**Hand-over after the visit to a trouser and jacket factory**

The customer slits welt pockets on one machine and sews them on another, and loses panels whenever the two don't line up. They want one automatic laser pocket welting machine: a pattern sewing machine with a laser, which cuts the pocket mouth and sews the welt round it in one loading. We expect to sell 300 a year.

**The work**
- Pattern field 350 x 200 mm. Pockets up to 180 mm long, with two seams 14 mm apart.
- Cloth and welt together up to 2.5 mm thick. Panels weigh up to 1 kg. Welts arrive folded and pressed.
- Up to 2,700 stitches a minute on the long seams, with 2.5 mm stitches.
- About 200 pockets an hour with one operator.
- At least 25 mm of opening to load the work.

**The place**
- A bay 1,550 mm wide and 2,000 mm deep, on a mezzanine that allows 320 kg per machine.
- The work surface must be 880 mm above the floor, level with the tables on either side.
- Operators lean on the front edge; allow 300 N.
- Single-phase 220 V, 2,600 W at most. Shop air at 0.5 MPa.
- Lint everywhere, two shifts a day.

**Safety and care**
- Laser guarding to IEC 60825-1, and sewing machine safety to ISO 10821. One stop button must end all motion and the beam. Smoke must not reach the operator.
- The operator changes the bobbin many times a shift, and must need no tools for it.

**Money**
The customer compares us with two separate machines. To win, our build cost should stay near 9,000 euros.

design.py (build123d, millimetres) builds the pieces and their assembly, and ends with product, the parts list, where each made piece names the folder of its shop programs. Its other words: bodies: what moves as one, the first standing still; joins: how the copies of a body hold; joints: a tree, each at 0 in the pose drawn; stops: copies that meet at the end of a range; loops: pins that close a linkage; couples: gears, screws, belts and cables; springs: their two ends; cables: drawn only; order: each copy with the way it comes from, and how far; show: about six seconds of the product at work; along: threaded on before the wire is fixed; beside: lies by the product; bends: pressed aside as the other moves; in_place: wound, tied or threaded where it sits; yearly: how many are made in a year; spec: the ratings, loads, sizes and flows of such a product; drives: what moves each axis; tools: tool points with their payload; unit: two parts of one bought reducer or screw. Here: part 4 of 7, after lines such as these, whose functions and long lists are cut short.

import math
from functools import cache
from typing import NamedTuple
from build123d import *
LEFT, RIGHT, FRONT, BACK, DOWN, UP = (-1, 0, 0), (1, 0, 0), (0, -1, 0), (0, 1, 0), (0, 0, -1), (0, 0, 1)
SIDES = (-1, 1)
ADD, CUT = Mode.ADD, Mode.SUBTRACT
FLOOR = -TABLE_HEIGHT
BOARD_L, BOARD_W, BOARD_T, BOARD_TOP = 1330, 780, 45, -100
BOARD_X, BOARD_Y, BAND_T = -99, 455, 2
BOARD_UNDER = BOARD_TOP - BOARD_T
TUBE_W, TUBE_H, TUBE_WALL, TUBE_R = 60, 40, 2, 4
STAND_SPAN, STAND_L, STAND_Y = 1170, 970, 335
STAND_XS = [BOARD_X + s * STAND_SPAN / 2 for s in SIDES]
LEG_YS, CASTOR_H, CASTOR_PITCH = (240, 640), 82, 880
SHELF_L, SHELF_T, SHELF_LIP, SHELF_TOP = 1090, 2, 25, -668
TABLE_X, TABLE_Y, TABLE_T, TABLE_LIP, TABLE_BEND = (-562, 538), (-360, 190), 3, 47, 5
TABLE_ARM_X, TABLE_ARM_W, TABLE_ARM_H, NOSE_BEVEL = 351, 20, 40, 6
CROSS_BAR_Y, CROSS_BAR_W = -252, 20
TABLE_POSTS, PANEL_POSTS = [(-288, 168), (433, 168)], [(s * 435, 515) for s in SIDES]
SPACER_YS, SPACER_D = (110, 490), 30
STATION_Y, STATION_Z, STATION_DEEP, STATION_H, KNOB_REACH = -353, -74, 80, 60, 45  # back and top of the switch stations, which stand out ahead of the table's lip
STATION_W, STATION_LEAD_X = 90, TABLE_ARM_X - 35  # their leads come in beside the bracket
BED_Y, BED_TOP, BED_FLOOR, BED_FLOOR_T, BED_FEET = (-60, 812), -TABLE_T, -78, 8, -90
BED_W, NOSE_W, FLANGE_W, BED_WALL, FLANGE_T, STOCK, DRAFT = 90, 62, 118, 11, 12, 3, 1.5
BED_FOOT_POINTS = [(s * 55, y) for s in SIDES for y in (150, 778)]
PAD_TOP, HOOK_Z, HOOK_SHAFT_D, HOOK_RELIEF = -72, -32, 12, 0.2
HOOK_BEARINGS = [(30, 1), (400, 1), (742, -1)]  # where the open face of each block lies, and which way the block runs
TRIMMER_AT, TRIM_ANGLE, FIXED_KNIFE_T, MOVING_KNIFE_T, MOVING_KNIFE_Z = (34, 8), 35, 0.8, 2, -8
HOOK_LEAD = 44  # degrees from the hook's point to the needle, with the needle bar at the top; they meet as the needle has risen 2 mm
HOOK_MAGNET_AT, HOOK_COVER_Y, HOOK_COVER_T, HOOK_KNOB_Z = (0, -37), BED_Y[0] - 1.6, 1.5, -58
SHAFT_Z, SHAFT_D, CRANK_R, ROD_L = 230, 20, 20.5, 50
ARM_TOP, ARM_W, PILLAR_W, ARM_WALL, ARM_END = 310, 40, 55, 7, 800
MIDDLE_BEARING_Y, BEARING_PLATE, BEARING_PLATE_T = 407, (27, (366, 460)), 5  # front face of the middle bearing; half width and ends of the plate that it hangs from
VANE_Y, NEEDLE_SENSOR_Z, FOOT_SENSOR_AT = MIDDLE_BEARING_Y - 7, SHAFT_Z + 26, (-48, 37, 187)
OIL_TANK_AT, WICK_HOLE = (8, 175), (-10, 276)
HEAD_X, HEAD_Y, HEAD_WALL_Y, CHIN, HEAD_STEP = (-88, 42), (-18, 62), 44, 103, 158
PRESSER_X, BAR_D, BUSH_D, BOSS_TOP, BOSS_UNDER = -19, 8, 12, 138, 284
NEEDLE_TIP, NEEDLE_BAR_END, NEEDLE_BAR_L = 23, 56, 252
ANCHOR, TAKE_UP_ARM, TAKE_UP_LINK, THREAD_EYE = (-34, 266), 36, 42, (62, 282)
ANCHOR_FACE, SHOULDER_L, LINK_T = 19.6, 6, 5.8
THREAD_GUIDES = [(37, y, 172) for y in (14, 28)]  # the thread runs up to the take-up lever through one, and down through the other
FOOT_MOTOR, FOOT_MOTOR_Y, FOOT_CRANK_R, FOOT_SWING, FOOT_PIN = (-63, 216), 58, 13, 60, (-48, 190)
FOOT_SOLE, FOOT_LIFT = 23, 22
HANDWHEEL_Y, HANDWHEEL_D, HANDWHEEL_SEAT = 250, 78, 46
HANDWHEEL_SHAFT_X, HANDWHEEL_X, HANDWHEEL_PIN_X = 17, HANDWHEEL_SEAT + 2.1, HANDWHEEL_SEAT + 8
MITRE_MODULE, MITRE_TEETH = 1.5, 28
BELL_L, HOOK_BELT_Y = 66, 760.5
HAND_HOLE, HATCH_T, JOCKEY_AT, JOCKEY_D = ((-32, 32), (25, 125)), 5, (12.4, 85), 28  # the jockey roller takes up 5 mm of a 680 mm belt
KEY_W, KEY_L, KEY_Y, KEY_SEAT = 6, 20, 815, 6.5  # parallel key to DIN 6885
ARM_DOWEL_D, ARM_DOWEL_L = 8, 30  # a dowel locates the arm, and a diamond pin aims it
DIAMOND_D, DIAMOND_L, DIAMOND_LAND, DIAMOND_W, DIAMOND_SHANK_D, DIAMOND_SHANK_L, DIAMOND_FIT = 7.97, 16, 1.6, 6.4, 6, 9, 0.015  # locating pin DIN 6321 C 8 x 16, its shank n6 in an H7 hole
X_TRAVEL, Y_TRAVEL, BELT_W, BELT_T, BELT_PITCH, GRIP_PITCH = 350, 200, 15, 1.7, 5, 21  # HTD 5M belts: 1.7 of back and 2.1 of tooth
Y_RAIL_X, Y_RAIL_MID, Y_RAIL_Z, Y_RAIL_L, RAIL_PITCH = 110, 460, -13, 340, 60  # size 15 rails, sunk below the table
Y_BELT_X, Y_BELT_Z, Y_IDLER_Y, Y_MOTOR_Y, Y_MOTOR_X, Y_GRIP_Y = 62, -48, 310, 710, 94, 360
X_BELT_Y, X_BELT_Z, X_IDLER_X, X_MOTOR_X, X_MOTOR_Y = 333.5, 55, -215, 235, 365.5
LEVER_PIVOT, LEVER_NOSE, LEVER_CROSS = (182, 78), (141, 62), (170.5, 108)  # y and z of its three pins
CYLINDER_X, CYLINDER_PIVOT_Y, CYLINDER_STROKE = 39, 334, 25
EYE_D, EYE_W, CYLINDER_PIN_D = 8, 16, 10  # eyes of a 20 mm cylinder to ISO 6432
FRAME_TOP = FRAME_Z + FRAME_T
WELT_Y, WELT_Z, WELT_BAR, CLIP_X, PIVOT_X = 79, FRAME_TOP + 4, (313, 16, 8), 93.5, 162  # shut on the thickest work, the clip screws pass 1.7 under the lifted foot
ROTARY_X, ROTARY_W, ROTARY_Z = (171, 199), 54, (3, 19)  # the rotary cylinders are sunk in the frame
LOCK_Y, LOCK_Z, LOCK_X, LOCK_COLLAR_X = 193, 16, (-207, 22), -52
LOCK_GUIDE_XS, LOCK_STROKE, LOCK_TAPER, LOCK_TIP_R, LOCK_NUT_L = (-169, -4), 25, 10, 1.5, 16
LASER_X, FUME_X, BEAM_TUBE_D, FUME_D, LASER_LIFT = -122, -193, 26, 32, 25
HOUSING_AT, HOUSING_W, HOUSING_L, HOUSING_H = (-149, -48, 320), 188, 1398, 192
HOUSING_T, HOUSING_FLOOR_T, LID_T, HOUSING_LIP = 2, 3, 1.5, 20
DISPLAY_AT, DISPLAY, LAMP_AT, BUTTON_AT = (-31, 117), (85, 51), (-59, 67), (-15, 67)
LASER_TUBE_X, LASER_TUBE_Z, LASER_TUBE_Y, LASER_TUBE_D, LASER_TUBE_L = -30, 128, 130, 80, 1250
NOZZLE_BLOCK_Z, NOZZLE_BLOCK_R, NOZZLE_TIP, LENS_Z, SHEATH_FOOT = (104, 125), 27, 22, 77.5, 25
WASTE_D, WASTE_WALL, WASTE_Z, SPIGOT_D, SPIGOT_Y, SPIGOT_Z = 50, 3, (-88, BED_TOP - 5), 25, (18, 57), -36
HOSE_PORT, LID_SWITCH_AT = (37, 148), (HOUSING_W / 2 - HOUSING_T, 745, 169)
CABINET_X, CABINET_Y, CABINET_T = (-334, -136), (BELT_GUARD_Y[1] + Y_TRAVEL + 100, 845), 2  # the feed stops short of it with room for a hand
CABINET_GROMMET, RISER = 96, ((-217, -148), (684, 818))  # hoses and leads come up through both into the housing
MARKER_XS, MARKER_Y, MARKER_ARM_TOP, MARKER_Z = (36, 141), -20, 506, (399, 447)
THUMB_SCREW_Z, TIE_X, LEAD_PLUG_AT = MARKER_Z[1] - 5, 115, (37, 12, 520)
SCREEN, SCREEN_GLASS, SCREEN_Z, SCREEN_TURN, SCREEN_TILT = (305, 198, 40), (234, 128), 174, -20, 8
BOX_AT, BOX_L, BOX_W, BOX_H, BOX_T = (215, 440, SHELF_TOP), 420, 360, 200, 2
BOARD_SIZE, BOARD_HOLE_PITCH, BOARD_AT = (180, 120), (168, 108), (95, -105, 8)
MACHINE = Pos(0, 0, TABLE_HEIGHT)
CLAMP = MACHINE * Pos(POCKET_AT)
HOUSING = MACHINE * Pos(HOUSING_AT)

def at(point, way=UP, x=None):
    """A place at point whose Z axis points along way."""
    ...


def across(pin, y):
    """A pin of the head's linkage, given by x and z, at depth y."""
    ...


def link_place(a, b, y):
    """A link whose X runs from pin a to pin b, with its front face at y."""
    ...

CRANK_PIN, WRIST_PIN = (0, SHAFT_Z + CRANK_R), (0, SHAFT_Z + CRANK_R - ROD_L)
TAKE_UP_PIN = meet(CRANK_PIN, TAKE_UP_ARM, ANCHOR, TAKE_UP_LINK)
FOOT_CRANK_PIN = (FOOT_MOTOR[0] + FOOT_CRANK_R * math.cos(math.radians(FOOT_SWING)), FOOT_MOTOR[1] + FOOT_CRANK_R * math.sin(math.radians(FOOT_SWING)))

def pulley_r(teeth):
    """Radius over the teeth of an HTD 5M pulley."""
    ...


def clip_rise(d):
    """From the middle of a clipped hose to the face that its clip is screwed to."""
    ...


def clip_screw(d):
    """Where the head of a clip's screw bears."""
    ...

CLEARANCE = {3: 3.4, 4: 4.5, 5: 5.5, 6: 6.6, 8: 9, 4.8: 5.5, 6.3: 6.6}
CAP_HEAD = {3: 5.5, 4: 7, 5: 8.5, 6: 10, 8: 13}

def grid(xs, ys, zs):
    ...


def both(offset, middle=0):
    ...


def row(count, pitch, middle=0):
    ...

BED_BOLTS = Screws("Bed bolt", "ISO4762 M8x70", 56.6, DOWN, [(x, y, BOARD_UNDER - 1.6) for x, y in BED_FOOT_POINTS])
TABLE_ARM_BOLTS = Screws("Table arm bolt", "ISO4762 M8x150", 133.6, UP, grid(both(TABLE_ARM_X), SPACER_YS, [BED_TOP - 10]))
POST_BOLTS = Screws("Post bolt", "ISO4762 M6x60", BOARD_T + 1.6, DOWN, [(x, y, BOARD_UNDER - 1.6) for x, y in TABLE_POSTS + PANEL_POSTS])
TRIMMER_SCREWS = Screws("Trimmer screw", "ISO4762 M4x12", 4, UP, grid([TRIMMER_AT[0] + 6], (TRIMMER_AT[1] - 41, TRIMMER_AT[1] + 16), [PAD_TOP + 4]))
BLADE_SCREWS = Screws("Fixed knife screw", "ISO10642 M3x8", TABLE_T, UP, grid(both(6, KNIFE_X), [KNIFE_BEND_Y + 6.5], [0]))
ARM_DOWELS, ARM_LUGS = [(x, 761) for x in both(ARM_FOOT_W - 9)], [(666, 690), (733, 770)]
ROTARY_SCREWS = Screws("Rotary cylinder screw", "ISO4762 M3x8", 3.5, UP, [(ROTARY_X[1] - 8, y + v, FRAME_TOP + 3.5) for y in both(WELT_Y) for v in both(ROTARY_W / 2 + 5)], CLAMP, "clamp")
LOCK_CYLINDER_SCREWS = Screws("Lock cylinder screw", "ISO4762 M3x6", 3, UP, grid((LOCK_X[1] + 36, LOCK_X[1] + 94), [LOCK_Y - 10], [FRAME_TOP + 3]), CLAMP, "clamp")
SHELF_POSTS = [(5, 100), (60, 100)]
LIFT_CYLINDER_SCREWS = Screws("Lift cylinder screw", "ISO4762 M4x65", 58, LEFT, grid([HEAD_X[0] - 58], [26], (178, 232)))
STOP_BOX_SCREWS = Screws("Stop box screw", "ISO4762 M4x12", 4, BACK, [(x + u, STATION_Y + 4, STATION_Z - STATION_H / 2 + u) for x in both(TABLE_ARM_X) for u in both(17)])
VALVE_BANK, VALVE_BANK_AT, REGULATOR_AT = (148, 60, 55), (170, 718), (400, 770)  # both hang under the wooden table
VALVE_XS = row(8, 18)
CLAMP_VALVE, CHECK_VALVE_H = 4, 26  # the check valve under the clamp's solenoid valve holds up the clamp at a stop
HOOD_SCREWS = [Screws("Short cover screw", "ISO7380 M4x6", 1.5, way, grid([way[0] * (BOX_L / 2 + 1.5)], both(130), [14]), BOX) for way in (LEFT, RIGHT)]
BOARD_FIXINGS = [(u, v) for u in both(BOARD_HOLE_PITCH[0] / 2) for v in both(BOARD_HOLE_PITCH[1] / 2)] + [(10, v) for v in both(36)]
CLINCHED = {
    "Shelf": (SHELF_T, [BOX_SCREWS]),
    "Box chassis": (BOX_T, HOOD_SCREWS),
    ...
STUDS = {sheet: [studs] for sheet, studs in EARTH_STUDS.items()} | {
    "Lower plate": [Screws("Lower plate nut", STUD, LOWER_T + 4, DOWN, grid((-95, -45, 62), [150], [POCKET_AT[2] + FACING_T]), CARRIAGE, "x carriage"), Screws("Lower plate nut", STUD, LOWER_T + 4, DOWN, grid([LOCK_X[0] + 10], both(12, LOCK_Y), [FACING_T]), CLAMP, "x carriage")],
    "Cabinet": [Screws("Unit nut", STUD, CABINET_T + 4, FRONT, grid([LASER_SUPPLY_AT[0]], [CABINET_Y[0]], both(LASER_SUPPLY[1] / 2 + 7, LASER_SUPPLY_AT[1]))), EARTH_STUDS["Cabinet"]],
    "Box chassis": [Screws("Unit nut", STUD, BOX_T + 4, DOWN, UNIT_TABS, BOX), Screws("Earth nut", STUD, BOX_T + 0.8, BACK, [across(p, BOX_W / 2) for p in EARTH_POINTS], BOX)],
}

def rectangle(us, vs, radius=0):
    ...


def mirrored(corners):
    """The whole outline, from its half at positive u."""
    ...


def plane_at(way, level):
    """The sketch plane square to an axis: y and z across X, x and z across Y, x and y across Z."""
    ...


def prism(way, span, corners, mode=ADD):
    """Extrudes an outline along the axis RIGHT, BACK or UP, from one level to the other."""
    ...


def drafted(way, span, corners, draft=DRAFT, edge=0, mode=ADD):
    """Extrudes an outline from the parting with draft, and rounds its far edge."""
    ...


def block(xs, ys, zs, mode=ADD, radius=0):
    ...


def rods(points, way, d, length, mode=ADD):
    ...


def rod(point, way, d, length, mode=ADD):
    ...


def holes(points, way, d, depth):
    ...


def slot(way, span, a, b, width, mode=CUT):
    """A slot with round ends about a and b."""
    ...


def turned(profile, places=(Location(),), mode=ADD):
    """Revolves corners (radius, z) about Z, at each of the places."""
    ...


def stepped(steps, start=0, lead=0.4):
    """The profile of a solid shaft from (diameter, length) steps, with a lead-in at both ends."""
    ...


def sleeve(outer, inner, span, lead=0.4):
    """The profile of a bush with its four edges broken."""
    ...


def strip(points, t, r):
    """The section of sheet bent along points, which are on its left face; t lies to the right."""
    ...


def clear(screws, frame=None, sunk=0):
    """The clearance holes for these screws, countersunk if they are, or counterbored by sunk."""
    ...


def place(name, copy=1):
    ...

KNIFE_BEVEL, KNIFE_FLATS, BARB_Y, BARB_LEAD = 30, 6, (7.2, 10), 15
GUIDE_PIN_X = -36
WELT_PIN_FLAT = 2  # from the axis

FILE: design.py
@cache
def make_box_hood():
    half, t = BOX_L / 2 + 1.5, 1.5
    with BuildPart() as hood:
        prism(BACK, both(BOX_W / 2), strip([(-half, 3), (-half, BOX_H + t), (half, BOX_H + t), (half, 3)], t, t))
        for z in row(6, 14, 110):
            slot(RIGHT, (-half, t - half), (-110, z), (10, z), 6)
        for screws in HOOD_SCREWS:
            clear(screws)
    return hood.part


@cache
def make_motion_board():
    with BuildPart() as board:
        block(both(BOARD_SIZE[0] / 2), both(BOARD_SIZE[1] / 2), (0, 1.6))
        with Locations(*BOARD_FIXINGS):
            Hole(1.6)
    return board.part


# ---------------------------------------------------------------- Standard parts
def hexagon(flats, span, mode=ADD):
    r = flats / math.sqrt(3)
    prism(UP, span, [(r * math.cos(k * math.pi / 3), r * math.sin(k * math.pi / 3)) for k in range(6)], mode)


@cache
def make_screw(size):
    standard, d, length = size.split()[0], *map(float, size.split()[1].lstrip("M").split("x"))
    r, lead = d / 2, min(0.12 * d, 0.6)
    head = {"ISO4762": [(r, 0), (CAP_HEAD.get(d, 0) / 2, 0), (CAP_HEAD.get(d, 0) / 2, 0.9 * d), (CAP_HEAD.get(d, 0) / 2 - 0.1 * d, d), (0, d)],
            "ISO7380": [(r, 0), (0.95 * d, 0), (0.95 * d, 0.1 * d), (0.75 * d, 0.36 * d), (0.4 * d, 0.55 * d), (0, 0.55 * d)],
            "TAPPING": [(r, 0), (0.95 * d, 0), (0.95 * d, 0.35 * d), (0.55 * d, 0.72 * d), (0, 0.72 * d)],
            "ISO10642": [(r, -0.62 * d), (1.12 * d, 0), (0, 0)],
            "ISO4026": [(r, 0), (0, 0)]}[standard]
    with BuildPart() as screw:
        turned([(0, -length), (r - lead, -length), (r, lead - length), *head])
        hexagon(d * (0.5 if standard == "ISO4026" else 0.8 if standard == "ISO4762" else 0.6), (head[-1][1] - 0.38 * d, head[-1][1]), CUT)
    return screw.part


@cache
def make_nut(d, flats, height, collar=0):
    """A nut; a lock nut has a collar with a nylon ring."""
    with BuildPart() as nut:
        hexagon(flats, (0, height))
        if collar:
            rod((0, 0, height), UP, 0.9 * flats, collar)
        Hole(d / 2)
    return nut.part


@cache
def make_clinch_nut():
    with BuildPart() as nut:
        turned([(2, -0.9), (2.7, -0.9), (2.7, 0), (3.95, 0), (3.95, 2), (2, 2)])
    return nut.part


@cache
def make_clinch_stud():
    with BuildPart() as part:
        turned([(0, 0), (2, 0), (2, 11.5), (1.5, 12), (0, 12)])
    return part.part


@cache
def make_ring(bore, outside, width):
    """A washer, bearing ring, plain bush, band or standoff."""
    with BuildPart() as ring:
        turned(rectangle((bore / 2, outside / 2), (0, width)))
    return ring.part


@cache
def make_dowel(d, length):
    with BuildPart() as dowel:
        turned(stepped([(d, length)], lead=0.1 * d))
    return dowel.part


@cache
def make_diamond_pin():  # pressed into the bed as far as its shoulder; its head bears on two lands, and gives 0.07 each way along X
    with BuildPart() as pin:
        turned(stepped([(DIAMOND_SHANK_D + DIAMOND_FIT, DIAMOND_SHANK_L), (DIAMOND_D, DIAMOND_L)], start=-DIAMOND_SHANK_L, lead=0.8))
        for side in SIDES:
            relief = [(DIAMOND_W / 2, 0), (DIAMOND_LAND / 2, ARM_DOWEL_D / 2), (ARM_DOWEL_D, ARM_DOWEL_D / 2), (ARM_DOWEL_D, -ARM_DOWEL_D / 2), (DIAMOND_LAND / 2, -ARM_DOWEL_D / 2)]
            prism(UP, (0, DIAMOND_L), [(side * x, y) for x, y in relief], CUT)
    return pin.part


@cache
def make_shoulder_screw():  # low head, shoulder 6 x 6, M5
    with BuildPart() as screw:
        turned(stepped([(5, 7), (5.97, SHOULDER_L), (9, 3)], start=-SHOULDER_L - 7))
        hexagon(3, (0.5, 3), CUT)
    return screw.part


@cache
def make_clip():  # DIN 6799 6
    with BuildPart() as clip:
        turned(rectangle((3, 6), (0, 0.7)))
        block((0, 7), both(2.6), (0, 0.7), CUT)
    return clip.part


@cache
def make_o_ring(bore, cord):
    with BuildPart() as ring:
        Torus((bore + cord) / 2, cord / 2)
    return ring.part


@cache
def make_end_cap():  # the ribs that grip the tube are left off
    with BuildPart() as cap:
        block(both(TUBE_W / 2), both(TUBE_H / 2), (0, 4), radius=TUBE_R)
        block(both(TUBE_W / 2 - TUBE_WALL), both(TUBE_H / 2 - TUBE_WALL), (-12, 0), radius=2)
    return cap.part


@cache
def make_castor():  # levelling castor with an M12 stem, its foot screwed down
    with BuildPart() as castor:
        turned([(0, 0), (22, 0), (22, 10), (9, 14), (9, 30), (24, 30), (24, 40), (20, 44), (30, 70), (36, 72), (36, CASTOR_H), (6, CASTOR_H), (6, CASTOR_H + 56), (0, CASTOR_H + 56)])
        prism(RIGHT, both(19), [(10, 72), (30, 72), (62, 30, 10), (45, 16, 8), (10, 46)])
        rod((-13, 50, 28), RIGHT, 50, 26)
    return castor.part


@cache
def make_plug():
    with BuildPart() as plug:
        turned([(0, -4), (4, -4), (4.5, -3), (4.5, 0), (6.8, 0), (6.8, 1.5), (4, 3.2), (0, 3.6)])
    return plug.part


@cache
def make_grommet(hole, bore, t):
    r, lip = hole / 2, hole / 2 + 2
    with BuildPart() as grommet:
        turned([(bore / 2, -t - 2), (lip, -t - 2), (lip, -t), (r, -t), (r, 0), (lip, 0), (lip, 2), (bore / 2, 2)])
    return grommet.part


@cache
def make_riser_trim():  # lines the opening through the cabinet's top and the housing's floor
    sheets = (HOUSING_AT[2] - CABINET_T, HOUSING_AT[2] + HOUSING_FLOOR_T)
    with BuildPart() as trim:
        for out, span, mode in ((2, (sheets[0] - 2, sheets[0]), ADD), (0, sheets, ADD), (2, (sheets[1], sheets[1] + 2), ADD), (-2, (sheets[0] - 2, sheets[1] + 2), CUT)):
            block(*[(a - out, b + out) for a, b in RISER], span, mode, 15 + out)
    return trim.part


@cache
def make_knob():  # M4
    with BuildPart() as knob:
        turned([(2, 0), (6, 0), (6, 10, 2), (11, 13), (11, 18, 3), (0, 18), (0, 9), (2, 9)])
    return knob.part


@cache
def make_thumb_screw():  # M4 x 6
    with BuildPart() as screw:
        turned(stepped([(4, 6), (11, 8)], start=-6, lead=0.5))
    return screw.part


@cache
def make_cable_tie():  # round the marker arm and the spare lead
    (front, rear), top = both(19, MARKER_Y + 8), MARKER_ARM_TOP
    with BuildPart() as tie:
        for t, mode in ((1, ADD), (0, CUT)):
            prism(RIGHT, both(2, TIE_X), [(front - t, top - 4 - t, t), (rear + t, top - 4 - t, t), (rear + t, top + t), (t - 1, top + 19 + t, 3), (-12 - t, top + 19 + t, 3), (front - t, top + t)], mode)
    return tie.part


@cache
def make_lead_plug():
    with BuildPart() as plug:
        turned([(2, 0), (3, 0), (3.5, 7), (5, 7), (5, 24), (2, 24)])
    return plug.part


@cache
def make_set_ring(bore, outside, span, screw):
    """A collar or the inner ring of an insert bearing, about its set screw."""
    with BuildPart() as ring:
        turned(sleeve(outside, bore, span))
        rod((0, 0, 0), RIGHT, screw, outside, CUT)
    return ring.part


@cache
def make_hose_clip(d):  # about the hose, which runs along Y
    x, _, z = clip_screw(d)
    with BuildPart() as clip:
        rod((0, -6, 0), BACK, d + 6.6, 12)
        block((x - 5, 0), both(6), (z, clip_rise(d)))
        rod((0, -6, 0), BACK, d, 12, CUT)
        rod((x, 0, z), UP, CLEARANCE[3], 1, CUT)
    return clip.part


@cache
def make_thread_guide():  # an eye on an M4 stem
    with BuildPart() as guide:
        turned(stepped([(4, 8), (2.5, 9)], start=-6))
        rod((-1.5, 0, 13), RIGHT, 7, 3)
        rod((-1.5, 0, 13), RIGHT, 3, 3, CUT)
    return guide.part


@cache
def make_needle_bar_guide():  # a spring clip with an eye
    with BuildPart() as guide:
        rod((0, 0, 0), UP, BAR_D + 2, 3)
        slot(UP, (0, 1), (3, 0), (6.2, 0), 3.4, ADD)
        Hole(BAR_D / 2 - 0.03)
        rod((6.2, 0, 0), UP, 1.6, 1, CUT)
        block((-BAR_D, 0), both(1), (0, 3), CUT)
    return guide.part


@cache
def make_lid_switch():  # it counts from the wall that it is screwed to; the lid holds its plunger in
    with BuildPart() as switch:
        block((-30, 0), both(15), both(11), radius=2)
        turned(stepped([(7, HOUSING_H - LID_T - LID_SWITCH_AT[2])], lead=1), [Pos(-24, 0, 0)])
        holes(grid([0], both(9), [0]), LEFT, 4, 10)
    return switch.part


@cache
def make_gland():  # M32 x 1.5, with a multi-hole insert
    with BuildPart() as gland:
        turned([(13, -9), (16, -9), (16, 0), (20, 0), (20, 5), (17, 5), (17, 8), (19, 8), (19, 20), (16, 24), (13, 24)])
    return gland.part


SERVOS = {750: (80, 70, 31.8, 6.6, 8, 124, 19, 35), 600: (60, 50, 24.75, 5.5, 7, 128, 14, 30)}  # flange, pilot, half hole pitch, hole, flange thickness, length, shaft and its length
ROTOR_D, ROTOR_L = 30, 80


@cache
def make_servo(watts, gear=0):
    """With a planetary stage so long between its flange and its motor."""
    flange_w, pilot, pitch, hole, thick, length, shaft, _ = SERVOS[watts]
    half, notch, end = flange_w / 2, pitch - 0.9 * hole, -length - gear
    with BuildPart() as servo:
        block(both(half), both(half), (-thick, 0), radius=4)
        prism(UP, (end + 30, -thick - gear), mirrored([(notch - 1, -half), (notch - 1, -notch + 1), (half, -notch + 1), (half, notch - 1), (notch - 1, notch - 1), (notch - 1, half)]))
        rod((0, 0, end), UP, flange_w - 6, 30)  # encoder
        block((half - 6, half + 10), both(11), (end + 8, end + 52), radius=2)  # plugs for power and encoder
        rod((0, 0, 0), UP, pilot, 3)
        if gear:
            rod((0, 0, -thick), DOWN, flange_w - 2, gear)
            rod((0, 0, -40.1), DOWN, ROTOR_D + 0.1, ROTOR_L + 0.3, CUT)
        holes(grid(both(pitch), both(pitch), [0]), DOWN, hole, thick)
        rod((0, 0, 3), DOWN, shaft + 0.1, 43.2, CUT)
    return servo.part


@cache
def make_motor_shaft(d, out, inside, key=0):
    """With a key so wide, or else with a flat."""
    with BuildPart() as shaft:
        turned(stepped([(d, out + inside)], start=-inside))
        if key:
            slot(RIGHT, (0, (d + key - 1) / 2), (0, 11), (0, out - 5), key, ADD)
        else:
            block((d / 2 - 0.5, d), both(d), (out - 15, out), CUT)
    return shaft.part


@cache
def make_trimmer_shaft():  # two flats and an M4 hole at its end
    seat = MOVING_KNIFE_Z - PAD_TOP - 60
    with BuildPart() as shaft:
        turned(stepped([(8, seat + 21.8)], start=-20, lead=0.2))
        for side in SIDES:
            block(both(5), sorted((side * KNIFE_FLATS / 2, side * 5)), (seat, seat + 2), CUT)
        rod((0, 0, seat + 1.8), DOWN, 4, 10, CUT)
    return shaft.part


@cache
def make_rotary_shaft():  # hollow, with a flat in its bore
    with BuildPart() as shaft:
        rod((0, 0, 0), UP, 10, 20)
        Hole(2.5)
        block((WELT_PIN_FLAT + 0.01, 3), both(2), (0, 20))
    return shaft.part


@cache
def make_stepper():  # NEMA 17 with encoder
    with BuildPart() as motor:
        prism(UP, (-78, 0), mirrored([(16, -21), (21, -16), (21, 16), (16, 21)]))
        rod((0, 0, 0), UP, 22, 2)
        block((-30, -20), both(9), (-76, -56))
        holes(grid(both(15.5), both(15.5), [0]), DOWN, 3, 6)
        rod((0, 0, 2), DOWN, 5.1, 22.2, CUT)
    return motor.part


@cache
def make_trimmer_cylinder():  # rack and pinion, with one 16 mm piston
    with BuildPart() as body:
        block((-10, 12), (-46, 21), (0, 4), radius=2)
        block((-10, 12), (-34, 11), (0, 60), radius=2)
        clear(TRIMMER_SCREWS, place("Trimmer cylinder"))
        rod((0, 0, 60), DOWN, 8.1, 20.2, CUT)
    return body.part


@cache
def make_pulley(teeth, bore, hub, hub_l, screws=None, key=0, flanges=True):
    """An HTD 5M pulley, about the middle of its belt; the hub points to +Z."""
    r = pulley_r(teeth)
    with BuildPart() as pulley:
        rod((0, 0, -8.5), UP, 2 * r, 17)
        with PolarLocations(r - 0.6, teeth):
            Cylinder(1.5, 17, mode=CUT)
        rods([(0, 0, -10), (0, 0, 8.5)], UP, 2 * r + (5 if flanges else -5), 1.5)
        if hub:
            rod((0, 0, 10), UP, hub, hub_l)
            rod((0, 0, screws[1]), RIGHT, screws[0], hub, CUT)
        if key:
            block((0, (bore + key) / 2 - 0.2), both(key / 2), (-10, 10 + hub_l), CUT)
        Hole(bore / 2)
    return pulley.part


@cache
def make_idler_stud(spacer, thread):
    """The stud of an idler, about the middle of its belt; the thread points to +Z."""
    with BuildPart() as stud:
        turned(stepped([(14, 3), (9.95, 20.4), (16, spacer - 10.2), (8, thread)], start=-13.2))
        hexagon(5, (-13.2, -10), CUT)
    return stud.part


@cache
def make_belt(*wheels):
    """A closed belt that runs anticlockwise over wheels (x, y, radius), on its back where the radius is negative; its teeth are left off."""
    with BuildPart() as belt:
        for extra, mode in ((BELT_T, ADD), (0, CUT)):
            circles = [(Vector(x, y), r + extra - (BELT_T if r < 0 else 0)) for x, y, r in wheels]
            spans = []
            for (a, ra), (b, rb) in zip(circles, circles[1:] + circles[:1]):
                out = (b - a).normalized().rotate(Axis.Z, -math.degrees(math.acos((ra - rb) / (b - a).length)))
                spans.append((a + out * ra, b + out * rb))
            with BuildSketch():
                with BuildLine():
                    for (start, end), (onward, _) in zip(spans, spans[1:] + spans[:1]):
                        Line(start, end)
                        TangentArc(end, onward, tangent=end - start)
                make_face()
            extrude(amount=BELT_W / 2, both=True, mode=mode)
    return belt.part


def feed_belt(distance):
    return make_belt((0, 0, pulley_r(20)), (distance, 0, pulley_r(20)))


HOOK_BELT_WHEELS = ((0, 0, pulley_r(40)), (SHAFT_Z - JOCKEY_AT[1], -JOCKEY_AT[0], -JOCKEY_D / 2), (SHAFT_Z - HOOK_Z, 0, pulley_r(20)))


@cache
def make_mitre_gear(bore, hub, back, screw, phase):
    """A straight mitre gear with its cone's apex at the origin and its hub toward +Z."""
    m, r, k = MITRE_MODULE, MITRE_MODULE * MITRE_TEETH / 2, math.sqrt(0.5)
    flank = [(-1.4 * m, 0.98 * m), (0, 0.72 * m), (m, 0.3 * m)]  # height over the pitch cone, half thickness
    heel = [Vector(r + h * k, w, r - h * k) for h, w in flank + [(h, -w) for h, w in reversed(flank)]]
    tooth = Solid.make_loft([Wire.make_polygon([p * f for p in heel]) for f in (1, 0.75)], ruled=True)
    root = (r - 1.25 * m * k, r + 1.25 * m * k)
    with BuildPart() as gear:
        turned([(bore / 2, 0.75 * root[1]), (0.75 * root[0], 0.75 * root[1]), root, (root[0] - 2, root[1] + 2), (hub / 2, root[1] + 2), (hub / 2, back), (bore / 2, back)])
        with PolarLocations(0, MITRE_TEETH, start_angle=phase * 360 / MITRE_TEETH):
            add(tooth)
        rod((0, 0, screw[1]), RIGHT, screw[0], hub, CUT)
    return gear.part


@cache
def make_key():
    with BuildPart() as key:
        slot(RIGHT, (KEY_SEAT, KEY_SEAT + KEY_W), *[(0, z) for z in both((KEY_L - KEY_W) / 2)], KEY_W, ADD)
    return key.part


@cache
def make_coupling():  # bellows coupling with keyed clamp hubs, 20 to 19; their slits and screws are left off
    with BuildPart() as coupling:
        turned([(10, 0), (13, 0), (13, 7), (20, 7), (20, 22), (17, 22), (17, 36), (20, 36), (20, 53), (9.5, 53), (9.5, 31), (10, 31)])
        block((0, KEY_SEAT + KEY_W + 0.3), both(KEY_W / 2), (0, 53), CUT)
        block((0, 14), both(KEY_W / 2), (0, 7), CUT)
    return coupling.part


HOOK_R, BASKET_R, CASE_R = 23, 19.5, 13.5


@cache
def make_hook():  # large rotary hook; Z counts back from the needle, X points up
    u, v = 30 * math.cos(math.radians(HOOK_LEAD)), 30 * math.sin(math.radians(HOOK_LEAD))
    with BuildPart() as hook:
        turned([(BASKET_R + 0.05, 0.65), (HOOK_R, 0.65), (HOOK_R, 14), (9, 18), (8.5, 30), (4, 30), (4, 13.1), (BASKET_R + 0.05, 13.1), (BASKET_R + 0.05, 11.55), (BASKET_R + 1.55, 11.55), (BASKET_R + 1.55, 9.95), (BASKET_R + 0.05, 9.95)])
        prism(UP, (0, 9), [(0, 0), (u, -v), (2 * HOOK_R, 0), (u, v)], CUT)  # gap ahead of the point
        prism(RIGHT, (0, 30), [(-13, 0.8), (-13, 9), (-22, 9)], CUT)
        rod((0, 0, 23), RIGHT, 4, 12, CUT)
    return hook.part


@cache
def make_hook_basket():
    with BuildPart() as basket:
        turned([(0, -4), (2, -4), (2, 11), (CASE_R, 11), (CASE_R, -6), (BASKET_R, -6), (BASKET_R, 10), (BASKET_R + 1.5, 10), (BASKET_R + 1.5, 11.5), (BASKET_R, 11.5), (BASKET_R, 13), (0, 13)])
        block((CASE_R - 1, HOOK_R), both(1.5), (-6, 2.5), CUT)  # for the needle and the finger
    return basket.part


@cache
def make_bobbin_case():
    with BuildPart() as case:
        turned([(2, -7), (CASE_R - 1, -7), (CASE_R, -6), (CASE_R, 11), (CASE_R - 0.6, 11), (CASE_R - 0.6, -1), (3, -1), (3, 11), (2, 11)])
        block(both(11), both(3), (-8.2, -7), radius=2)  # latch
    return case.part


@cache
def make_bobbin():
    with BuildPart() as bobbin:
        turned([(3.05, -0.8), (12.7, -0.8), (12.7, 0), (4, 0), (4, 10), (12.7, 10), (12.7, 10.8), (3.05, 10.8)])
    return bobbin.part


@cache
def make_needle():  # DPx17, size 18
    length = NEEDLE_BAR_END + 10 - NEEDLE_TIP
    with BuildPart() as needle:
        turned([(0, 0), (0.1, 0), (0.58, 3.5), (0.58, length - 17), (1, length - 14), (1, length - 1), (0.7, length), (0, length)])
        rod((0, -1, 4.2), BACK, 0.45, 2, CUT)
    return needle.part


@cache
def make_tensioner():  # stud, release solenoid, discs, spring and thumb nut
    with BuildPart() as unit:
        turned([(0, -7), (3, -7), (3, 0), (13, 0), (13, 12), (6, 12), (6, 13), (13, 13.5), (12, 15), (13, 16.5), (8, 17), (6, 24), (10, 24), (10, 32), (8, 34), (0, 34)])
    return unit.part


@cache
def make_thread_clamp():  # 24 V solenoid with its pad
    with BuildPart() as unit:
        turned([(0, -7), (3, -7), (3, 0), (9, 0), (9, 16), (3, 16), (3, 17), (7, 17), (7, 20), (0, 20)])
    return unit.part


@cache
def make_winder():  # electric bobbin winder
    with BuildPart() as unit:
        turned([(0, -10), (3, -10), (3, 0), (22, 0), (22, 5), (14, 7), (14, 24), (3, 24), (3, 38), (0, 38)])
        block((-38, -14), both(4), (0, 14), radius=2)
    return unit.part


@cache
def make_oil_tank():  # hangs by its M12 x 1 filler neck; two wicks leave it
    with BuildPart() as tank:
        turned([(0, -35), (20, -35, 3), (20, 0), (6, 0), (6, 12), (4, 12), (4, -2), (18, -2), (18, -33, 1), (0, -33)])
        turned([(0.5, 8), (4, 8), (4, 12), (5, 12), (5, 14), (0.5, 14)])  # vented plug
    return tank.part


RAILS = {15: (12.5, 24, 34, 57, 4.5, (26, 26), 4, 6), 20: (17.5, 30, 44, 78, 4.6, (36, 32), 5, 7), 12: (8, 13, 27, 35, 3, (15, 20), 3, 4)}  # rail height; top, width, length and underside of the block; its holes, thread and depth


def rail_section(size, play=0):
    half, height = size / 2 + play, RAILS[size][0]
    return mirrored([(half, -play), (half, 0.35 * height), (half - 0.12 * size, 0.5 * height), (half - 0.12 * size, 0.62 * height), (half, 0.78 * height), (half, height + play)])


@cache
def make_rail(size, length, count):
    height, d = RAILS[size][0], RAILS[size][6]
    with BuildPart() as rail:
        prism(RIGHT, both(length / 2), rail_section(size))
        if size == 12:
            holes(grid(row(count, 25), [0], [0]), UP, 4, height)
        else:
            holes(grid(row(count, RAIL_PITCH), [0], [0]), UP, CLEARANCE[d], height)
            holes(grid(row(count if size == 15 else count - 2, RAIL_PITCH), [0], [7.2 if size == 15 else 9]), UP, CAP_HEAD[d] + 0.8, height)
    return rail.part


def block_holes(size):
    (along, over), top = RAILS[size][5], RAILS[size][1]
    return grid(both(along / 2), both(over / 2), [top])


@cache
def make_rail_block(size):
    _, top, width, length, under, _, d, depth = RAILS[size]
    with BuildPart() as runner:
        block(both(0.35 * length), both(width / 2), (under, top))
        block(both(length / 2), both(width / 2 - 0.5), (under, top - 0.5))  # end caps with wipers
        prism(RIGHT, both(length), rail_section(size, 0.03), CUT)
        holes(block_holes(size), DOWN, d, depth)
    return runner.part


@cache
def make_sensor():  # flat inductive sensor; its screw stands at the origin
    with BuildPart() as sensor:
        block((-20, 4), both(4), (0, 5), radius=1)
        block((-20, -6), both(4), (0, 8), radius=1)
        Hole(1.7)
    return sensor.part


CYLINDER_L = CYLINDER_PIVOT_Y - LEVER_CROSS[0]


@cache
def make_clamp_cylinder():  # ISO 6432, bore 20, stroke 25; Z runs forward from its rear eye
    with BuildPart() as body:
        turned([(0, 10), (13.5, 10), (13.5, 26), (10.6, 26), (10.6, 84), (13.5, 84), (13.5, 100), (11, 100), (11, 114), (0, 114)])
        prism(RIGHT, both(EYE_W / 2), rectangle(both(10), (-10, 11), 5))
        rod((-EYE_W / 2, 0, 0), RIGHT, EYE_D, EYE_W, CUT)
        rods([(0, 10, 18), (0, 10, 92)], BACK, 10, 13)  # throttles
        rod((0, 0, 49), UP, 20, CYLINDER_STROKE + 10, CUT)
        rod((0, 0, 84), UP, 8.05, 30, CUT)
    return body.part


@cache
def make_clamp_piston():  # with its M8 rod end; Z runs back from the eye
    inside = CYLINDER_L - 83
    with BuildPart() as piston:
        turned([(0, 6), (6.5, 6), (6.5, 32), (4, 32), (4, inside), (9.97, inside), (9.97, inside + 10), (0, inside + 10)])
        rod((-EYE_W / 2, 0, 0), RIGHT, 20, EYE_W)
        rod((-EYE_W / 2, 0, 0), RIGHT, EYE_D, EYE_W, CUT)
    return piston.part


@cache
def make_rotary_cylinder():  # flat rack type with two 12 mm pistons, about its shaft
    length, ear = ROTARY_X[1] - ROTARY_X[0], FRAME_TOP - WELT_Z
    with BuildPart() as body:
        block((0, length), both(ROTARY_W / 2), [z - WELT_Z for z in ROTARY_Z], radius=2)
        block(both(6, length - 8), both(ROTARY_W / 2 + 10), (ear, ear + 3.5), radius=1.5)
        rod((0, 0, 0), RIGHT, 10.05, 20.1, CUT)
        clear(ROTARY_SCREWS, place("Rotary cylinder"))
    return body.part


@cache
def make_lock_cylinder():  # pen cylinder 10 x 25 with feet; X runs back from the coupling nut
    low = FRAME_TOP - LOCK_Z
    with BuildPart() as body:
        rod((30, 0, 0), RIGHT, 11.5, 70)
        for x, _, _ in LOCK_CYLINDER_SCREWS.points:
            block(both(6, x - LOCK_X[1]), both(6), (low, 6))
            block(both(6, x - LOCK_X[1]), (-14, 0), (low, low + 3))
        rod((30, 0, 0), RIGHT, 4.05, 14, CUT)
        rod((44, 0, 0), RIGHT, 10, LOCK_STROKE + 6, CUT)
        clear(LOCK_CYLINDER_SCREWS, place("Lock cylinder"))
    return body.part


@cache
def make_lock_piston():  # M4 at the end of its rod
    with BuildPart() as piston:
        turned(stepped([(4, 52), (9.95, 6)], start=-8))
    return piston.part


LIFT_CYLINDER_AT = (HEAD_X[0] - 29, 36, NOZZLE_BLOCK_Z[1])


@cache
def make_lift_cylinder():  # compact guided cylinder 12 x 25; it counts from the underside of its plate
    with BuildPart() as body:
        block(both(29), both(15), (38, 115), radius=2)
        holes(grid(both(20), [0], [38]), UP, 8.05, 77)
        rod((0, 0, 38), UP, 6.05, 20, CUT)
        rod((0, 0, 58), UP, 12, LASER_LIFT + 8, CUT)
        clear(LIFT_CYLINDER_SCREWS, place("Lift cylinder"))
    return body.part


@cache
def make_lift_piston():
    with BuildPart() as piston:
        block(both(27), both(11), (0, 8), radius=2)
        rods(grid(both(20), [0], [8]), UP, 8, 76)
        turned([(0, 8), (3, 8), (3, 58), (5.97, 58), (5.97, 66), (0, 66)])
        holes(grid(both(12), [0], [0]), UP, 4, 8)
    return piston.part


@cache
def make_fitting():  # M5 push-in fitting for a 4 mm hose
    with BuildPart() as fitting:
        turned([(1, -4), (2.5, -4), (2.5, 0), (4.5, 0), (4.5, 11), (3.5, 11), (3.5, 14), (2, 14), (2, 4), (1, 4)])
    return fitting.part


@cache
def make_hose_block():  # passes six hoses from the wrapped bundle to the clamp
    with BuildPart() as connector:
        block(both(15), both(12), (0, 13), radius=2)
        rod((0, 12, 7), BACK, 11, 8)
        rods(grid(row(3, 8), [-12], (3.5, 9.5)), FRONT, 5.6, 3)
        holes(grid(both(11), [0], [0]), UP, 3.4, 13)
    return connector.part


@cache
def make_mains_plug():
    with BuildPart() as plug:
        block(both(18), (0, 42), (0, 30), radius=6)
        rod((0, 0, 15), FRONT, 15, 24)
        rods([(-9, 42, 10), (9, 42, 10), (0, 42, 22)], BACK, 4.5, 18)
    return plug.part


@cache
def make_laser_tube():  # Z runs back from the output coupler
    r, end = LASER_TUBE_D / 2, LASER_TUBE_L
    with BuildPart() as tube:
        turned([(0, 0), (16, 0), (16, 25), (22, 25), (22, 60), (r, 85), (r, end - 85), (22, end - 60), (22, end - 25), (16, end - 25), (16, end), (0, end)])
        turned(rectangle((13, r - 2), (95, end - 95)), mode=CUT)  # gas jacket round the water jacket
        rods([(0, 0, 45), (0, 0, end - 45)], RIGHT, 9, 42)  # water nipples
        rods([(0, 0, 12), (0, 0, end - 12)], BACK, 3, 24)  # electrodes
    return tube.part


@cache
def make_anode_boot():  # potted onto the rear end of the tube, over the anode and the end of its lead
    with BuildPart() as boot:
        turned([(0, -37), (27, -37), (27, 5, 4), (0, 5)])
        rod((0, 0, -12), BACK, 15, 45)
        rod((0, 0, -37), UP, 44.1, 37, CUT)
        rod((0, 0, -12), BACK, 5, 45, CUT)
    return boot.part


@cache
def make_disc(d, thickness):
    """A mirror or a lens."""
    with BuildPart() as disc:
        rod((0, 0, 0), UP, d, thickness)
    return disc.part


@cache
def make_display():  # shows the tube's current, which its knob sets
    w, h = DISPLAY
    with BuildPart() as display:
        block(both(w / 2), both(h / 2), (0, 3), radius=5)
        block(both(w / 2 - 4), both(h / 2 - 4), (-20, 0), radius=1)
        for side in SIDES:  # catches
            prism(BACK, both(6), [(side * (w / 2 - 4), -HOUSING_T - 0.05), (side * (w / 2 - 3.4), -HOUSING_T - 0.05), (side * (w / 2 - 4), -8)])
        block((-35, 19), both(13), (2, 3), CUT, 1)
        turned(stepped([(14, 2), (11, 12)], start=3, lead=1), [Pos(28, -1, 0)])
    return display.part


@cache
def make_glass(w, h):
    with BuildPart() as glass:
        block(both(w / 2), both(h / 2), (0, 0.8), radius=1)
    return glass.part


@cache
def make_panel_unit(head, rise, dome):
    """A lamp, button or switch with an M22 x 1 body."""
    with BuildPart() as unit:
        turned([(0, -24), (11, -24), (11, 0), (head / 2, 0), (head / 2, rise - 1), (head / 2 - 1.5, rise), (10, rise), (10, rise + dome, dome / 2), (0, rise + dome)])
    return unit.part


@cache
def make_marker():  # cross-line laser module
    with BuildPart() as marker:
        turned(stepped([(13.9, 64)], start=-3, lead=1))
    return marker.part


@cache
def make_marker_swivel():  # M6 at both ends, with a wing screw
    rise = MARKER_ARM_TOP - 4 - MARKER_Z[1]
    with BuildPart() as swivel:
        turned(stepped([(6, 8), (10, 8), (7, rise - 16), (10, 8), (6, 12)], start=-8))
        block(both(7), both(5), (10, rise - 10), radius=2)
        rod((0, 0, 20), RIGHT, 6, 15)
        slot(RIGHT, (13, 21), (0, 8), (0, 30), 11, ADD)
    return swivel.part


@cache
def make_touch_panel():  # it counts from the middle of its back
    (w, h, deep), (gw, gh) = SCREEN, SCREEN_GLASS
    with BuildPart() as panel:
        with BuildSketch(plane_at(BACK, -deep)):
            with BuildLine():
                corners = [(-w / 2, 6 - h / 2), (w / 2, 6 - h / 2), (w / 2, h / 2 - 6), (-w / 2, h / 2 - 6)]
                ThreePointArc(corners[0], (0, -h / 2), corners[1])
                Line(corners[1], corners[2])
                ThreePointArc(corners[2], (0, h / 2), corners[3])
                Line(corners[3], corners[0])
            make_face()
            fillet(vertices(), 12)
        extrude(amount=22, dir=BACK)
        fillet(panel.faces().sort_by(Axis.Y)[0].edges(), 5)
        drafted(BACK, (22 - deep, 0), rectangle(both(w / 2 - 12), both(h / 2 - 14), 25), 35)
        prism(BACK, (-deep, 2 - deep), rectangle(both(gw / 2), both(gh / 2, 6), 1), CUT)
        slot(BACK, (-deep, 0.8 - deep), (-60, 14 - h / 2), (60, 14 - h / 2), 2.5)
        holes(grid([0], [0], both(37.5)), FRONT, 4, 9)
    return panel.part


@cache
def make_lamp():  # gooseneck lamp; it counts from its magnet
    neck = [(20, 0, 24), (60, -2, 17), (112, -6, -2), (160, -10, -27), (184, -12, -46)]
    with BuildPart() as lamp:
        block(both(22), both(17), (0, 38), radius=5)
        fillet(lamp.faces().sort_by(Axis.Z)[-1].edges(), 3)
        block((-14, 0), both(5), (38, 40), radius=2)  # switch
        rod((0, 0, 0), UP, 25.1, 4, CUT)
        with BuildLine():
            path = Spline(*neck)
        with BuildSketch(path ^ 0):
            Circle(4.5)
        sweep()
        turned([(0, -3), (6, -3), (8, 6), (15, 18), (18, 30), (18, 56, 4), (0, 56)], [at(neck[-1], (0.32, -0.1, -1))])
    return lamp.part


@cache
def make_unit(size, tabs=True):
    """A bought box with cooling ribs and a terminal strip; it stands on foot tabs, or is screwed from below."""
    w, deep, h = size
    with BuildPart() as unit:
        block(both(w / 2), both(deep / 2), (0, h), radius=2 if tabs else 8)
        for z in row(5, h / 8, h / 2):
            block(both(w / 2 - 6), (-deep / 2, 2 - deep / 2), both(h / 40, z), CUT)
        block(both(w / 2 - 4), both(6, deep / 4), (h, h + 8))
        if tabs:
            block(both(min(w / 2, 12)), both(deep / 2 + 13), (0, 4), radius=1)
            holes(grid([0], both(deep / 2 + 7), [0]), UP, 4.5, 4)
        else:
            holes(grid(both(100), both(110), [0]), UP, 4, 13)
    return unit.part


@cache
def make_valve_bank():  # eight 5/2 valves on a manifold
    w, deep, h = VALVE_BANK
    with BuildPart() as bank:
        block(both(w / 2), both(deep / 2), (0, 22), radius=1)
        for k, x in enumerate(VALVE_XS):
            top = h - 8 + CHECK_VALVE_H * (k == CLAMP_VALVE)
            block(both(7.5, x), both(deep / 2), (22, top), radius=1)
            rods(grid([x], both(10), [top]), UP, 9, 8)
        rod((VALVE_XS[CLAMP_VALVE], 0, h - 8 + CHECK_VALVE_H), UP, 6, 4)  # hand release of the check valve
        block(both(12), both(deep / 2 + 13), (0, 4), radius=1)
        holes(grid([0], both(deep / 2 + 7), [0]), UP, 5.5, 4)
    return bank.part


@cache
def make_regulator():  # with filter bowl, gauge, pressure switch and dump valve; it hangs from its bracket
    with BuildPart() as unit:
        block(both(20), both(40), (-4, 0), radius=2)
        turned([(0, -150), (6, -150), (17, -132), (17, -85), (15, -85), (15, -4), (0, -4)])
        block((-60, 20), both(20), (-85, -45), radius=3)
        block((-52, -28), both(12), (-45, -15), radius=2)
        rod((20, 0, -65), RIGHT, 40, 22)
        holes(grid([0], both(32), [0]), DOWN, 5.5, 4)
    return unit.part


@cache
def make_fan():
    with BuildPart() as fan:
        block(both(40), both(40), (0, 25), radius=4)
        turned(rectangle((16, 38), (3, 25)), mode=CUT)
        for k in range(4):
            prism(UP, (0, 3), [(x * math.cos(k * math.pi / 2) - y * math.sin(k * math.pi / 2), x * math.sin(k * math.pi / 2) + y * math.cos(k * math.pi / 2)) for x, y in ((16, 2), (37, 2), (26, 26), (2, 37), (2, 16))], CUT)
        holes(grid(both(35.75), both(35.75), [0]), UP, 4, 25)
    return fan.part


STATION_HOLES = [(x + TABLE_ARM_X, 0, z - STATION_Z) for x, _, z in STOP_BOX_SCREWS.points[:2]]


@cache
def make_station():  # the box of a switch; it counts from its top rear edge
    with BuildPart() as box:
        block(both(STATION_W / 2), (-STATION_DEEP, 0), (-STATION_H, 0), radius=4)
        holes(STATION_HOLES, FRONT, 4, 10)
    return box.part


@cache
def make_stop_button():
    with BuildPart() as button:
        turned([(0, 0), (14, 0), (14, 14), (20, 14), (20, 24, 6), (0, 24)])
    return button.part


@cache
def make_turn_switch(d, grip_w, grip_t):
    """A bezel with a handle or a key."""
    with BuildPart() as switch:
        turned([(0, 0), (d / 2, 0), (d / 2, 6, 2), (0, 6)])
        prism(BACK, both(grip_t / 2), mirrored([(grip_w / 2, 5), (grip_w / 2, 24, 5)]))
    return switch.part


@cache
def make_pedal():  # twin foot switch: clamp and start
    with BuildPart() as pedal:
        block(both(115), both(75), (0, 8), radius=8)
        prism(RIGHT, both(115), [(40, 8), (75, 8), (75, 48, 8), (40, 48, 5)])
        for xs in ((-108, -6), (6, 108)):
            prism(RIGHT, xs, [(-68, 8), (41, 8), (41, 38), (-68, 18, 3)])
    return pedal.part


# ---------------------------------------------------------------- Where the pieces lie
def spots(points, way=UP, x=None, unit=MACHINE):
    return [unit * at(p, way, x or (RIGHT if way == UP else None)) for p in points]


def spot(point=(0, 0, 0), way=UP, x=None, unit=MACHINE):
    return spots([point], way, x, unit)


def under(screws, depth=0):
    """Places for the washers or nuts of these screws, depth below their heads, facing away from them."""
    return [seat * Pos(0, 0, -depth) * Rot(X=180) for seat in screws.seats()]


FOOT_RAIL_Z, TOP_RAIL_Z = FLOOR + CASTOR_H + TUBE_H / 2, BOARD_UNDER - TUBE_H / 2
CASTOR_POINTS = grid(STAND_XS, both(CASTOR_PITCH / 2, STAND_Y), [FLOOR])
WELT_HINGES = [CLAMP * Pos(0, -WELT_Y, WELT_Z), CLAMP * Pos(0, WELT_Y, WELT_Z) * Rot(Z=180)]
HOOK_BEARING_PLACES = [MACHINE * at((0, y, HOOK_Z), (0, way, 0)) for y, way in HOOK_BEARINGS]

MAIN_BEARING_PLACES = spots([(0, y, SHAFT_Z) for y in (HEAD_WALL_Y, ARM_END - 14)], BACK)
HOOK_PLACE = spot((0, 0, HOOK_Z), BACK, UP)
APEX = (0, HANDWHEEL_Y, SHAFT_Z)
FEED_MOTOR_PLACES = spot((Y_MOTOR_X, Y_MOTOR_Y, Y_BELT_Z), LEFT, BACK) + spot((X_MOTOR_X, X_MOTOR_Y, X_BELT_Z), FRONT, LEFT)
CLINCH_NUTS = [(sheet, seat) for sheet, (t, sets) in CLINCHED.items() for s in sets for seat in under(s, s.grip + t)]
CLINCH_STUDS = [(sheet, seat) for sheet, sets in STUDS.items() for s in sets for seat in under(s)]
LASER_TUBE_PLACE = HOUSING * at((LASER_TUBE_X, LASER_TUBE_Y, LASER_TUBE_Z), BACK, RIGHT)

PLACES = {
    # Stand and tables
    "Top rail": spots(grid(STAND_XS, [STAND_Y], [TOP_RAIL_Z])),
    "Foot rail": spots(grid(STAND_XS, [STAND_Y], [FOOT_RAIL_Z])),
    "Leg": spots(grid(STAND_XS, LEG_YS, [(FOOT_RAIL_Z + TOP_RAIL_Z) / 2])),
    "Cross tube": spots(grid([BOARD_X], LEG_YS, [SHELF_TOP - SHELF_T - TUBE_W / 2]), BACK, RIGHT) + spots(grid([BOARD_X], LEG_YS, [TOP_RAIL_Z])),
    "Shelf": spot((BOARD_X, sum(LEG_YS) / 2, SHELF_TOP)),
    "End cap": [MACHINE * at((x, STAND_Y + s * STAND_L / 2, z), (0, s, 0), RIGHT) for s in SIDES for x in STAND_XS for z in (FOOT_RAIL_Z, TOP_RAIL_Z)],
    "Castor sleeve": spots([(x, y, z + CASTOR_H) for x, y, z in CASTOR_POINTS]),
    "Castor": spots(CASTOR_POINTS),
    "Castor nut": spots([(x, y, z + CASTOR_H + TUBE_H) for x, y, z in CASTOR_POINTS]),
    "Table board": spot((BOARD_X, BOARD_Y, BOARD_TOP)),
    "Long band": spots(grid([BOARD_X], both((BOARD_W + BAND_T) / 2, BOARD_Y), [BOARD_TOP - BOARD_T / 2])),
    "Short band": spots(grid(both((BOARD_L + BAND_T) / 2, BOARD_X), [BOARD_Y], [BOARD_TOP - BOARD_T / 2])),
    "Bed pad": spots([(x, y, BOARD_TOP) for x, y in BED_FOOT_POINTS]),
    "Bed washer": under(BED_BOLTS),
    "Post": spots([(x, y, BOARD_TOP) for x, y in TABLE_POSTS + PANEL_POSTS]) + spots([(x, y, HOUSING_FLOOR_T) for x, y in SHELF_POSTS], unit=HOUSING),
    "Post washer": under(POST_BOLTS),
    "Arm spacer": spots(grid(both(TABLE_ARM_X), SPACER_YS, [BOARD_TOP])),
    "Table arm": spots(grid(both(TABLE_ARM_X), [0], [BED_TOP])),
    "Table arm washer": under(TABLE_ARM_BOLTS, TABLE_ARM_BOLTS.grip - 1.6),
    "Table arm nut": under(TABLE_ARM_BOLTS, TABLE_ARM_BOLTS.grip),
    "Cross bar": spot((0, CROSS_BAR_Y, BED_TOP - CROSS_BAR_W / 2)),
    "Station bracket": spots(grid(both(TABLE_ARM_X), [0], [0])),
    "Waste pipe": spot((LASER_X, 0, 0)),
    "Waste spigot": spot((LASER_X, 0, SPIGOT_Z), BACK),
    "Beam stop": spot((LASER_X, 0, WASTE_Z[0])),
    **{name: [MACHINE] for name in ("Work table", "Right panel", "Left panel", "Cutting plate", "Feed cover", "Bed", "Bed cover", "Needle plate", "Needle guide", "Hook finger", "Fixed knife", "Hook cover")},
    "Knife nut": under(BLADE_SCREWS, TABLE_T + FIXED_KNIFE_T),
    "Cover magnet": spot((*HOOK_MAGNET_AT, BED_FLOOR)),
    "Cover knob": spot((0, HOOK_COVER_Y, HOOK_KNOB_Z), FRONT),
    # Hook
    "Bearing block": [MACHINE * Pos(0, y, HOOK_Z) * Rot(Z=90 - 90 * way) for y, way in HOOK_BEARINGS],
    "Hook bearing outer": HOOK_BEARING_PLACES,
    "Hook bearing inner": HOOK_BEARING_PLACES,
    "Hook shaft": spot((0, HOOK_BEARINGS[0][0], HOOK_Z), BACK, UP),
    **{name: HOOK_PLACE for name in ("Hook", "Hook basket", "Bobbin case", "Bobbin")},
    "Lower pulley": spot((0, HOOK_BELT_Y, HOOK_Z), FRONT, UP),
    "Hook belt": spot((0, HOOK_BELT_Y, SHAFT_Z), BACK, DOWN),
    **{name: spot(across(JOCKEY_AT, HOOK_BELT_Y + y), BACK) for name, y in (("Jockey", -10), ("Jockey stud", 0))},
    "Trimmer cylinder": spot((*TRIMMER_AT, PAD_TOP)),
    "Trimmer shaft": spot((*TRIMMER_AT, PAD_TOP + 60)),
    "Moving knife": spot((*TRIMMER_AT, MOVING_KNIFE_Z)),
    # Arm and head
    **{name: [MACHINE] for name in ("Arm", "Face cover", "Top cover", "Bearing plate", "Belt hatch", "Wiper block", "Wiper jet")},
    "Arm dowel": spot((*ARM_DOWELS[0], BED_TOP - FLANGE_T)),
    "Diamond pin": spot((*ARM_DOWELS[1], BED_TOP), UP, RIGHT),
    "Main bearing outer": MAIN_BEARING_PLACES,
    "Main bearing inner": MAIN_BEARING_PLACES,
    "Bearing hanger": spot((0, MIDDLE_BEARING_Y, SHAFT_Z)),
    "Middle bearing outer": spot((0, MIDDLE_BEARING_Y, SHAFT_Z), BACK),
    "Middle bearing inner": spot((0, VANE_Y, SHAFT_Z), BACK, UP),
    "Needle sensor": spot((0, VANE_Y, NEEDLE_SENSOR_Z)),
    "Foot sensor": spot(FOOT_SENSOR_AT, BACK),
    "Oil tank": spot((*OIL_TANK_AT, ARM_TOP)),
    "Thin nut": spots([(0, VANE_Y, ARM_TOP + BEARING_PLATE_T), (*OIL_TANK_AT, ARM_TOP + 3)]),
    "Main shaft": spot((0, 0, SHAFT_Z), BACK, UP),
    "Crank": spot((0, 0, SHAFT_Z)),
    "Crank pin": spot(across(CRANK_PIN, 0), BACK),
    "Upper pulley": spot((0, HOOK_BELT_Y, SHAFT_Z), FRONT, UP),
    "Mitre gear": spot(APEX, BACK, UP),
    "Side mitre gear": spot(APEX, RIGHT, UP),
    "Handwheel bush": spot((HANDWHEEL_SEAT, HANDWHEEL_Y, SHAFT_Z), RIGHT),
    "Handwheel shaft": spot((HANDWHEEL_SHAFT_X, HANDWHEEL_Y, SHAFT_Z), RIGHT, UP),
    "Handwheel": spot((HANDWHEEL_X, HANDWHEEL_Y, SHAFT_Z), RIGHT, UP),
    "Handwheel pin": spot((HANDWHEEL_PIN_X, HANDWHEEL_Y, SHAFT_Z - 15)),
    "Key": spot((0, KEY_Y, SHAFT_Z), BACK, UP),
    "Coupling": spot((0, ARM_END - 2, SHAFT_Z), BACK, UP),
    "Motor bell": spot((0, ARM_END, SHAFT_Z), BACK, RIGHT),
    "Main motor": spot((0, ARM_END + BELL_L, SHAFT_Z), FRONT, DOWN),
    "Main motor shaft": spot((0, ARM_END + BELL_L, SHAFT_Z), FRONT, UP),
    "Motor cover": spot((0, ARM_END + 1, SHAFT_Z)),
    "Needle rod": [MACHINE * link_place(CRANK_PIN, WRIST_PIN, 11)],
    "Take-up lever": spot(across(CRANK_PIN, 19.6)),
    "Take-up link": [MACHINE * link_place(ANCHOR, TAKE_UP_PIN, ANCHOR_FACE - (SHOULDER_L + LINK_T) / 2)],
    "Needle bearing": spots([across(CRANK_PIN, y) for y in (11, 19.6)], BACK),
    "Wrist bearing": spot(across(WRIST_PIN, 11), BACK),
    "Pivot screw": spots([across(ANCHOR, ANCHOR_FACE - SHOULDER_L), across(TAKE_UP_PIN, ANCHOR_FACE - SHOULDER_L), across(FOOT_CRANK_PIN, 33.2 - SHOULDER_L)], FRONT) + spot(across(FOOT_PIN, 33.2), BACK),
    "Needle clamp": spot(across(WRIST_PIN, 0), BACK, UP),
    "Bar bush": spots([(0, 0, 95), (PRESSER_X, 0, 95), (0, 0, 258)]),
    "Needle bar": spot((0, 0, NEEDLE_BAR_END)),
    "Needle bar guide": spot((0, 0, NEEDLE_BAR_END + 0.3)),
    "Thread guide": spots(THREAD_GUIDES, RIGHT, UP),
    "Needle": spot((0, 0, NEEDLE_TIP)),
    "Presser bar": spot((PRESSER_X, 0, FOOT_SOLE + 18)),
    "Presser foot": spot((0, 0, FOOT_SOLE)),
    "Guide bracket": spot((PRESSER_X, 0, FOOT_PIN[1])),
    "Guide pin": spot((GUIDE_PIN_X, 0, 120)),
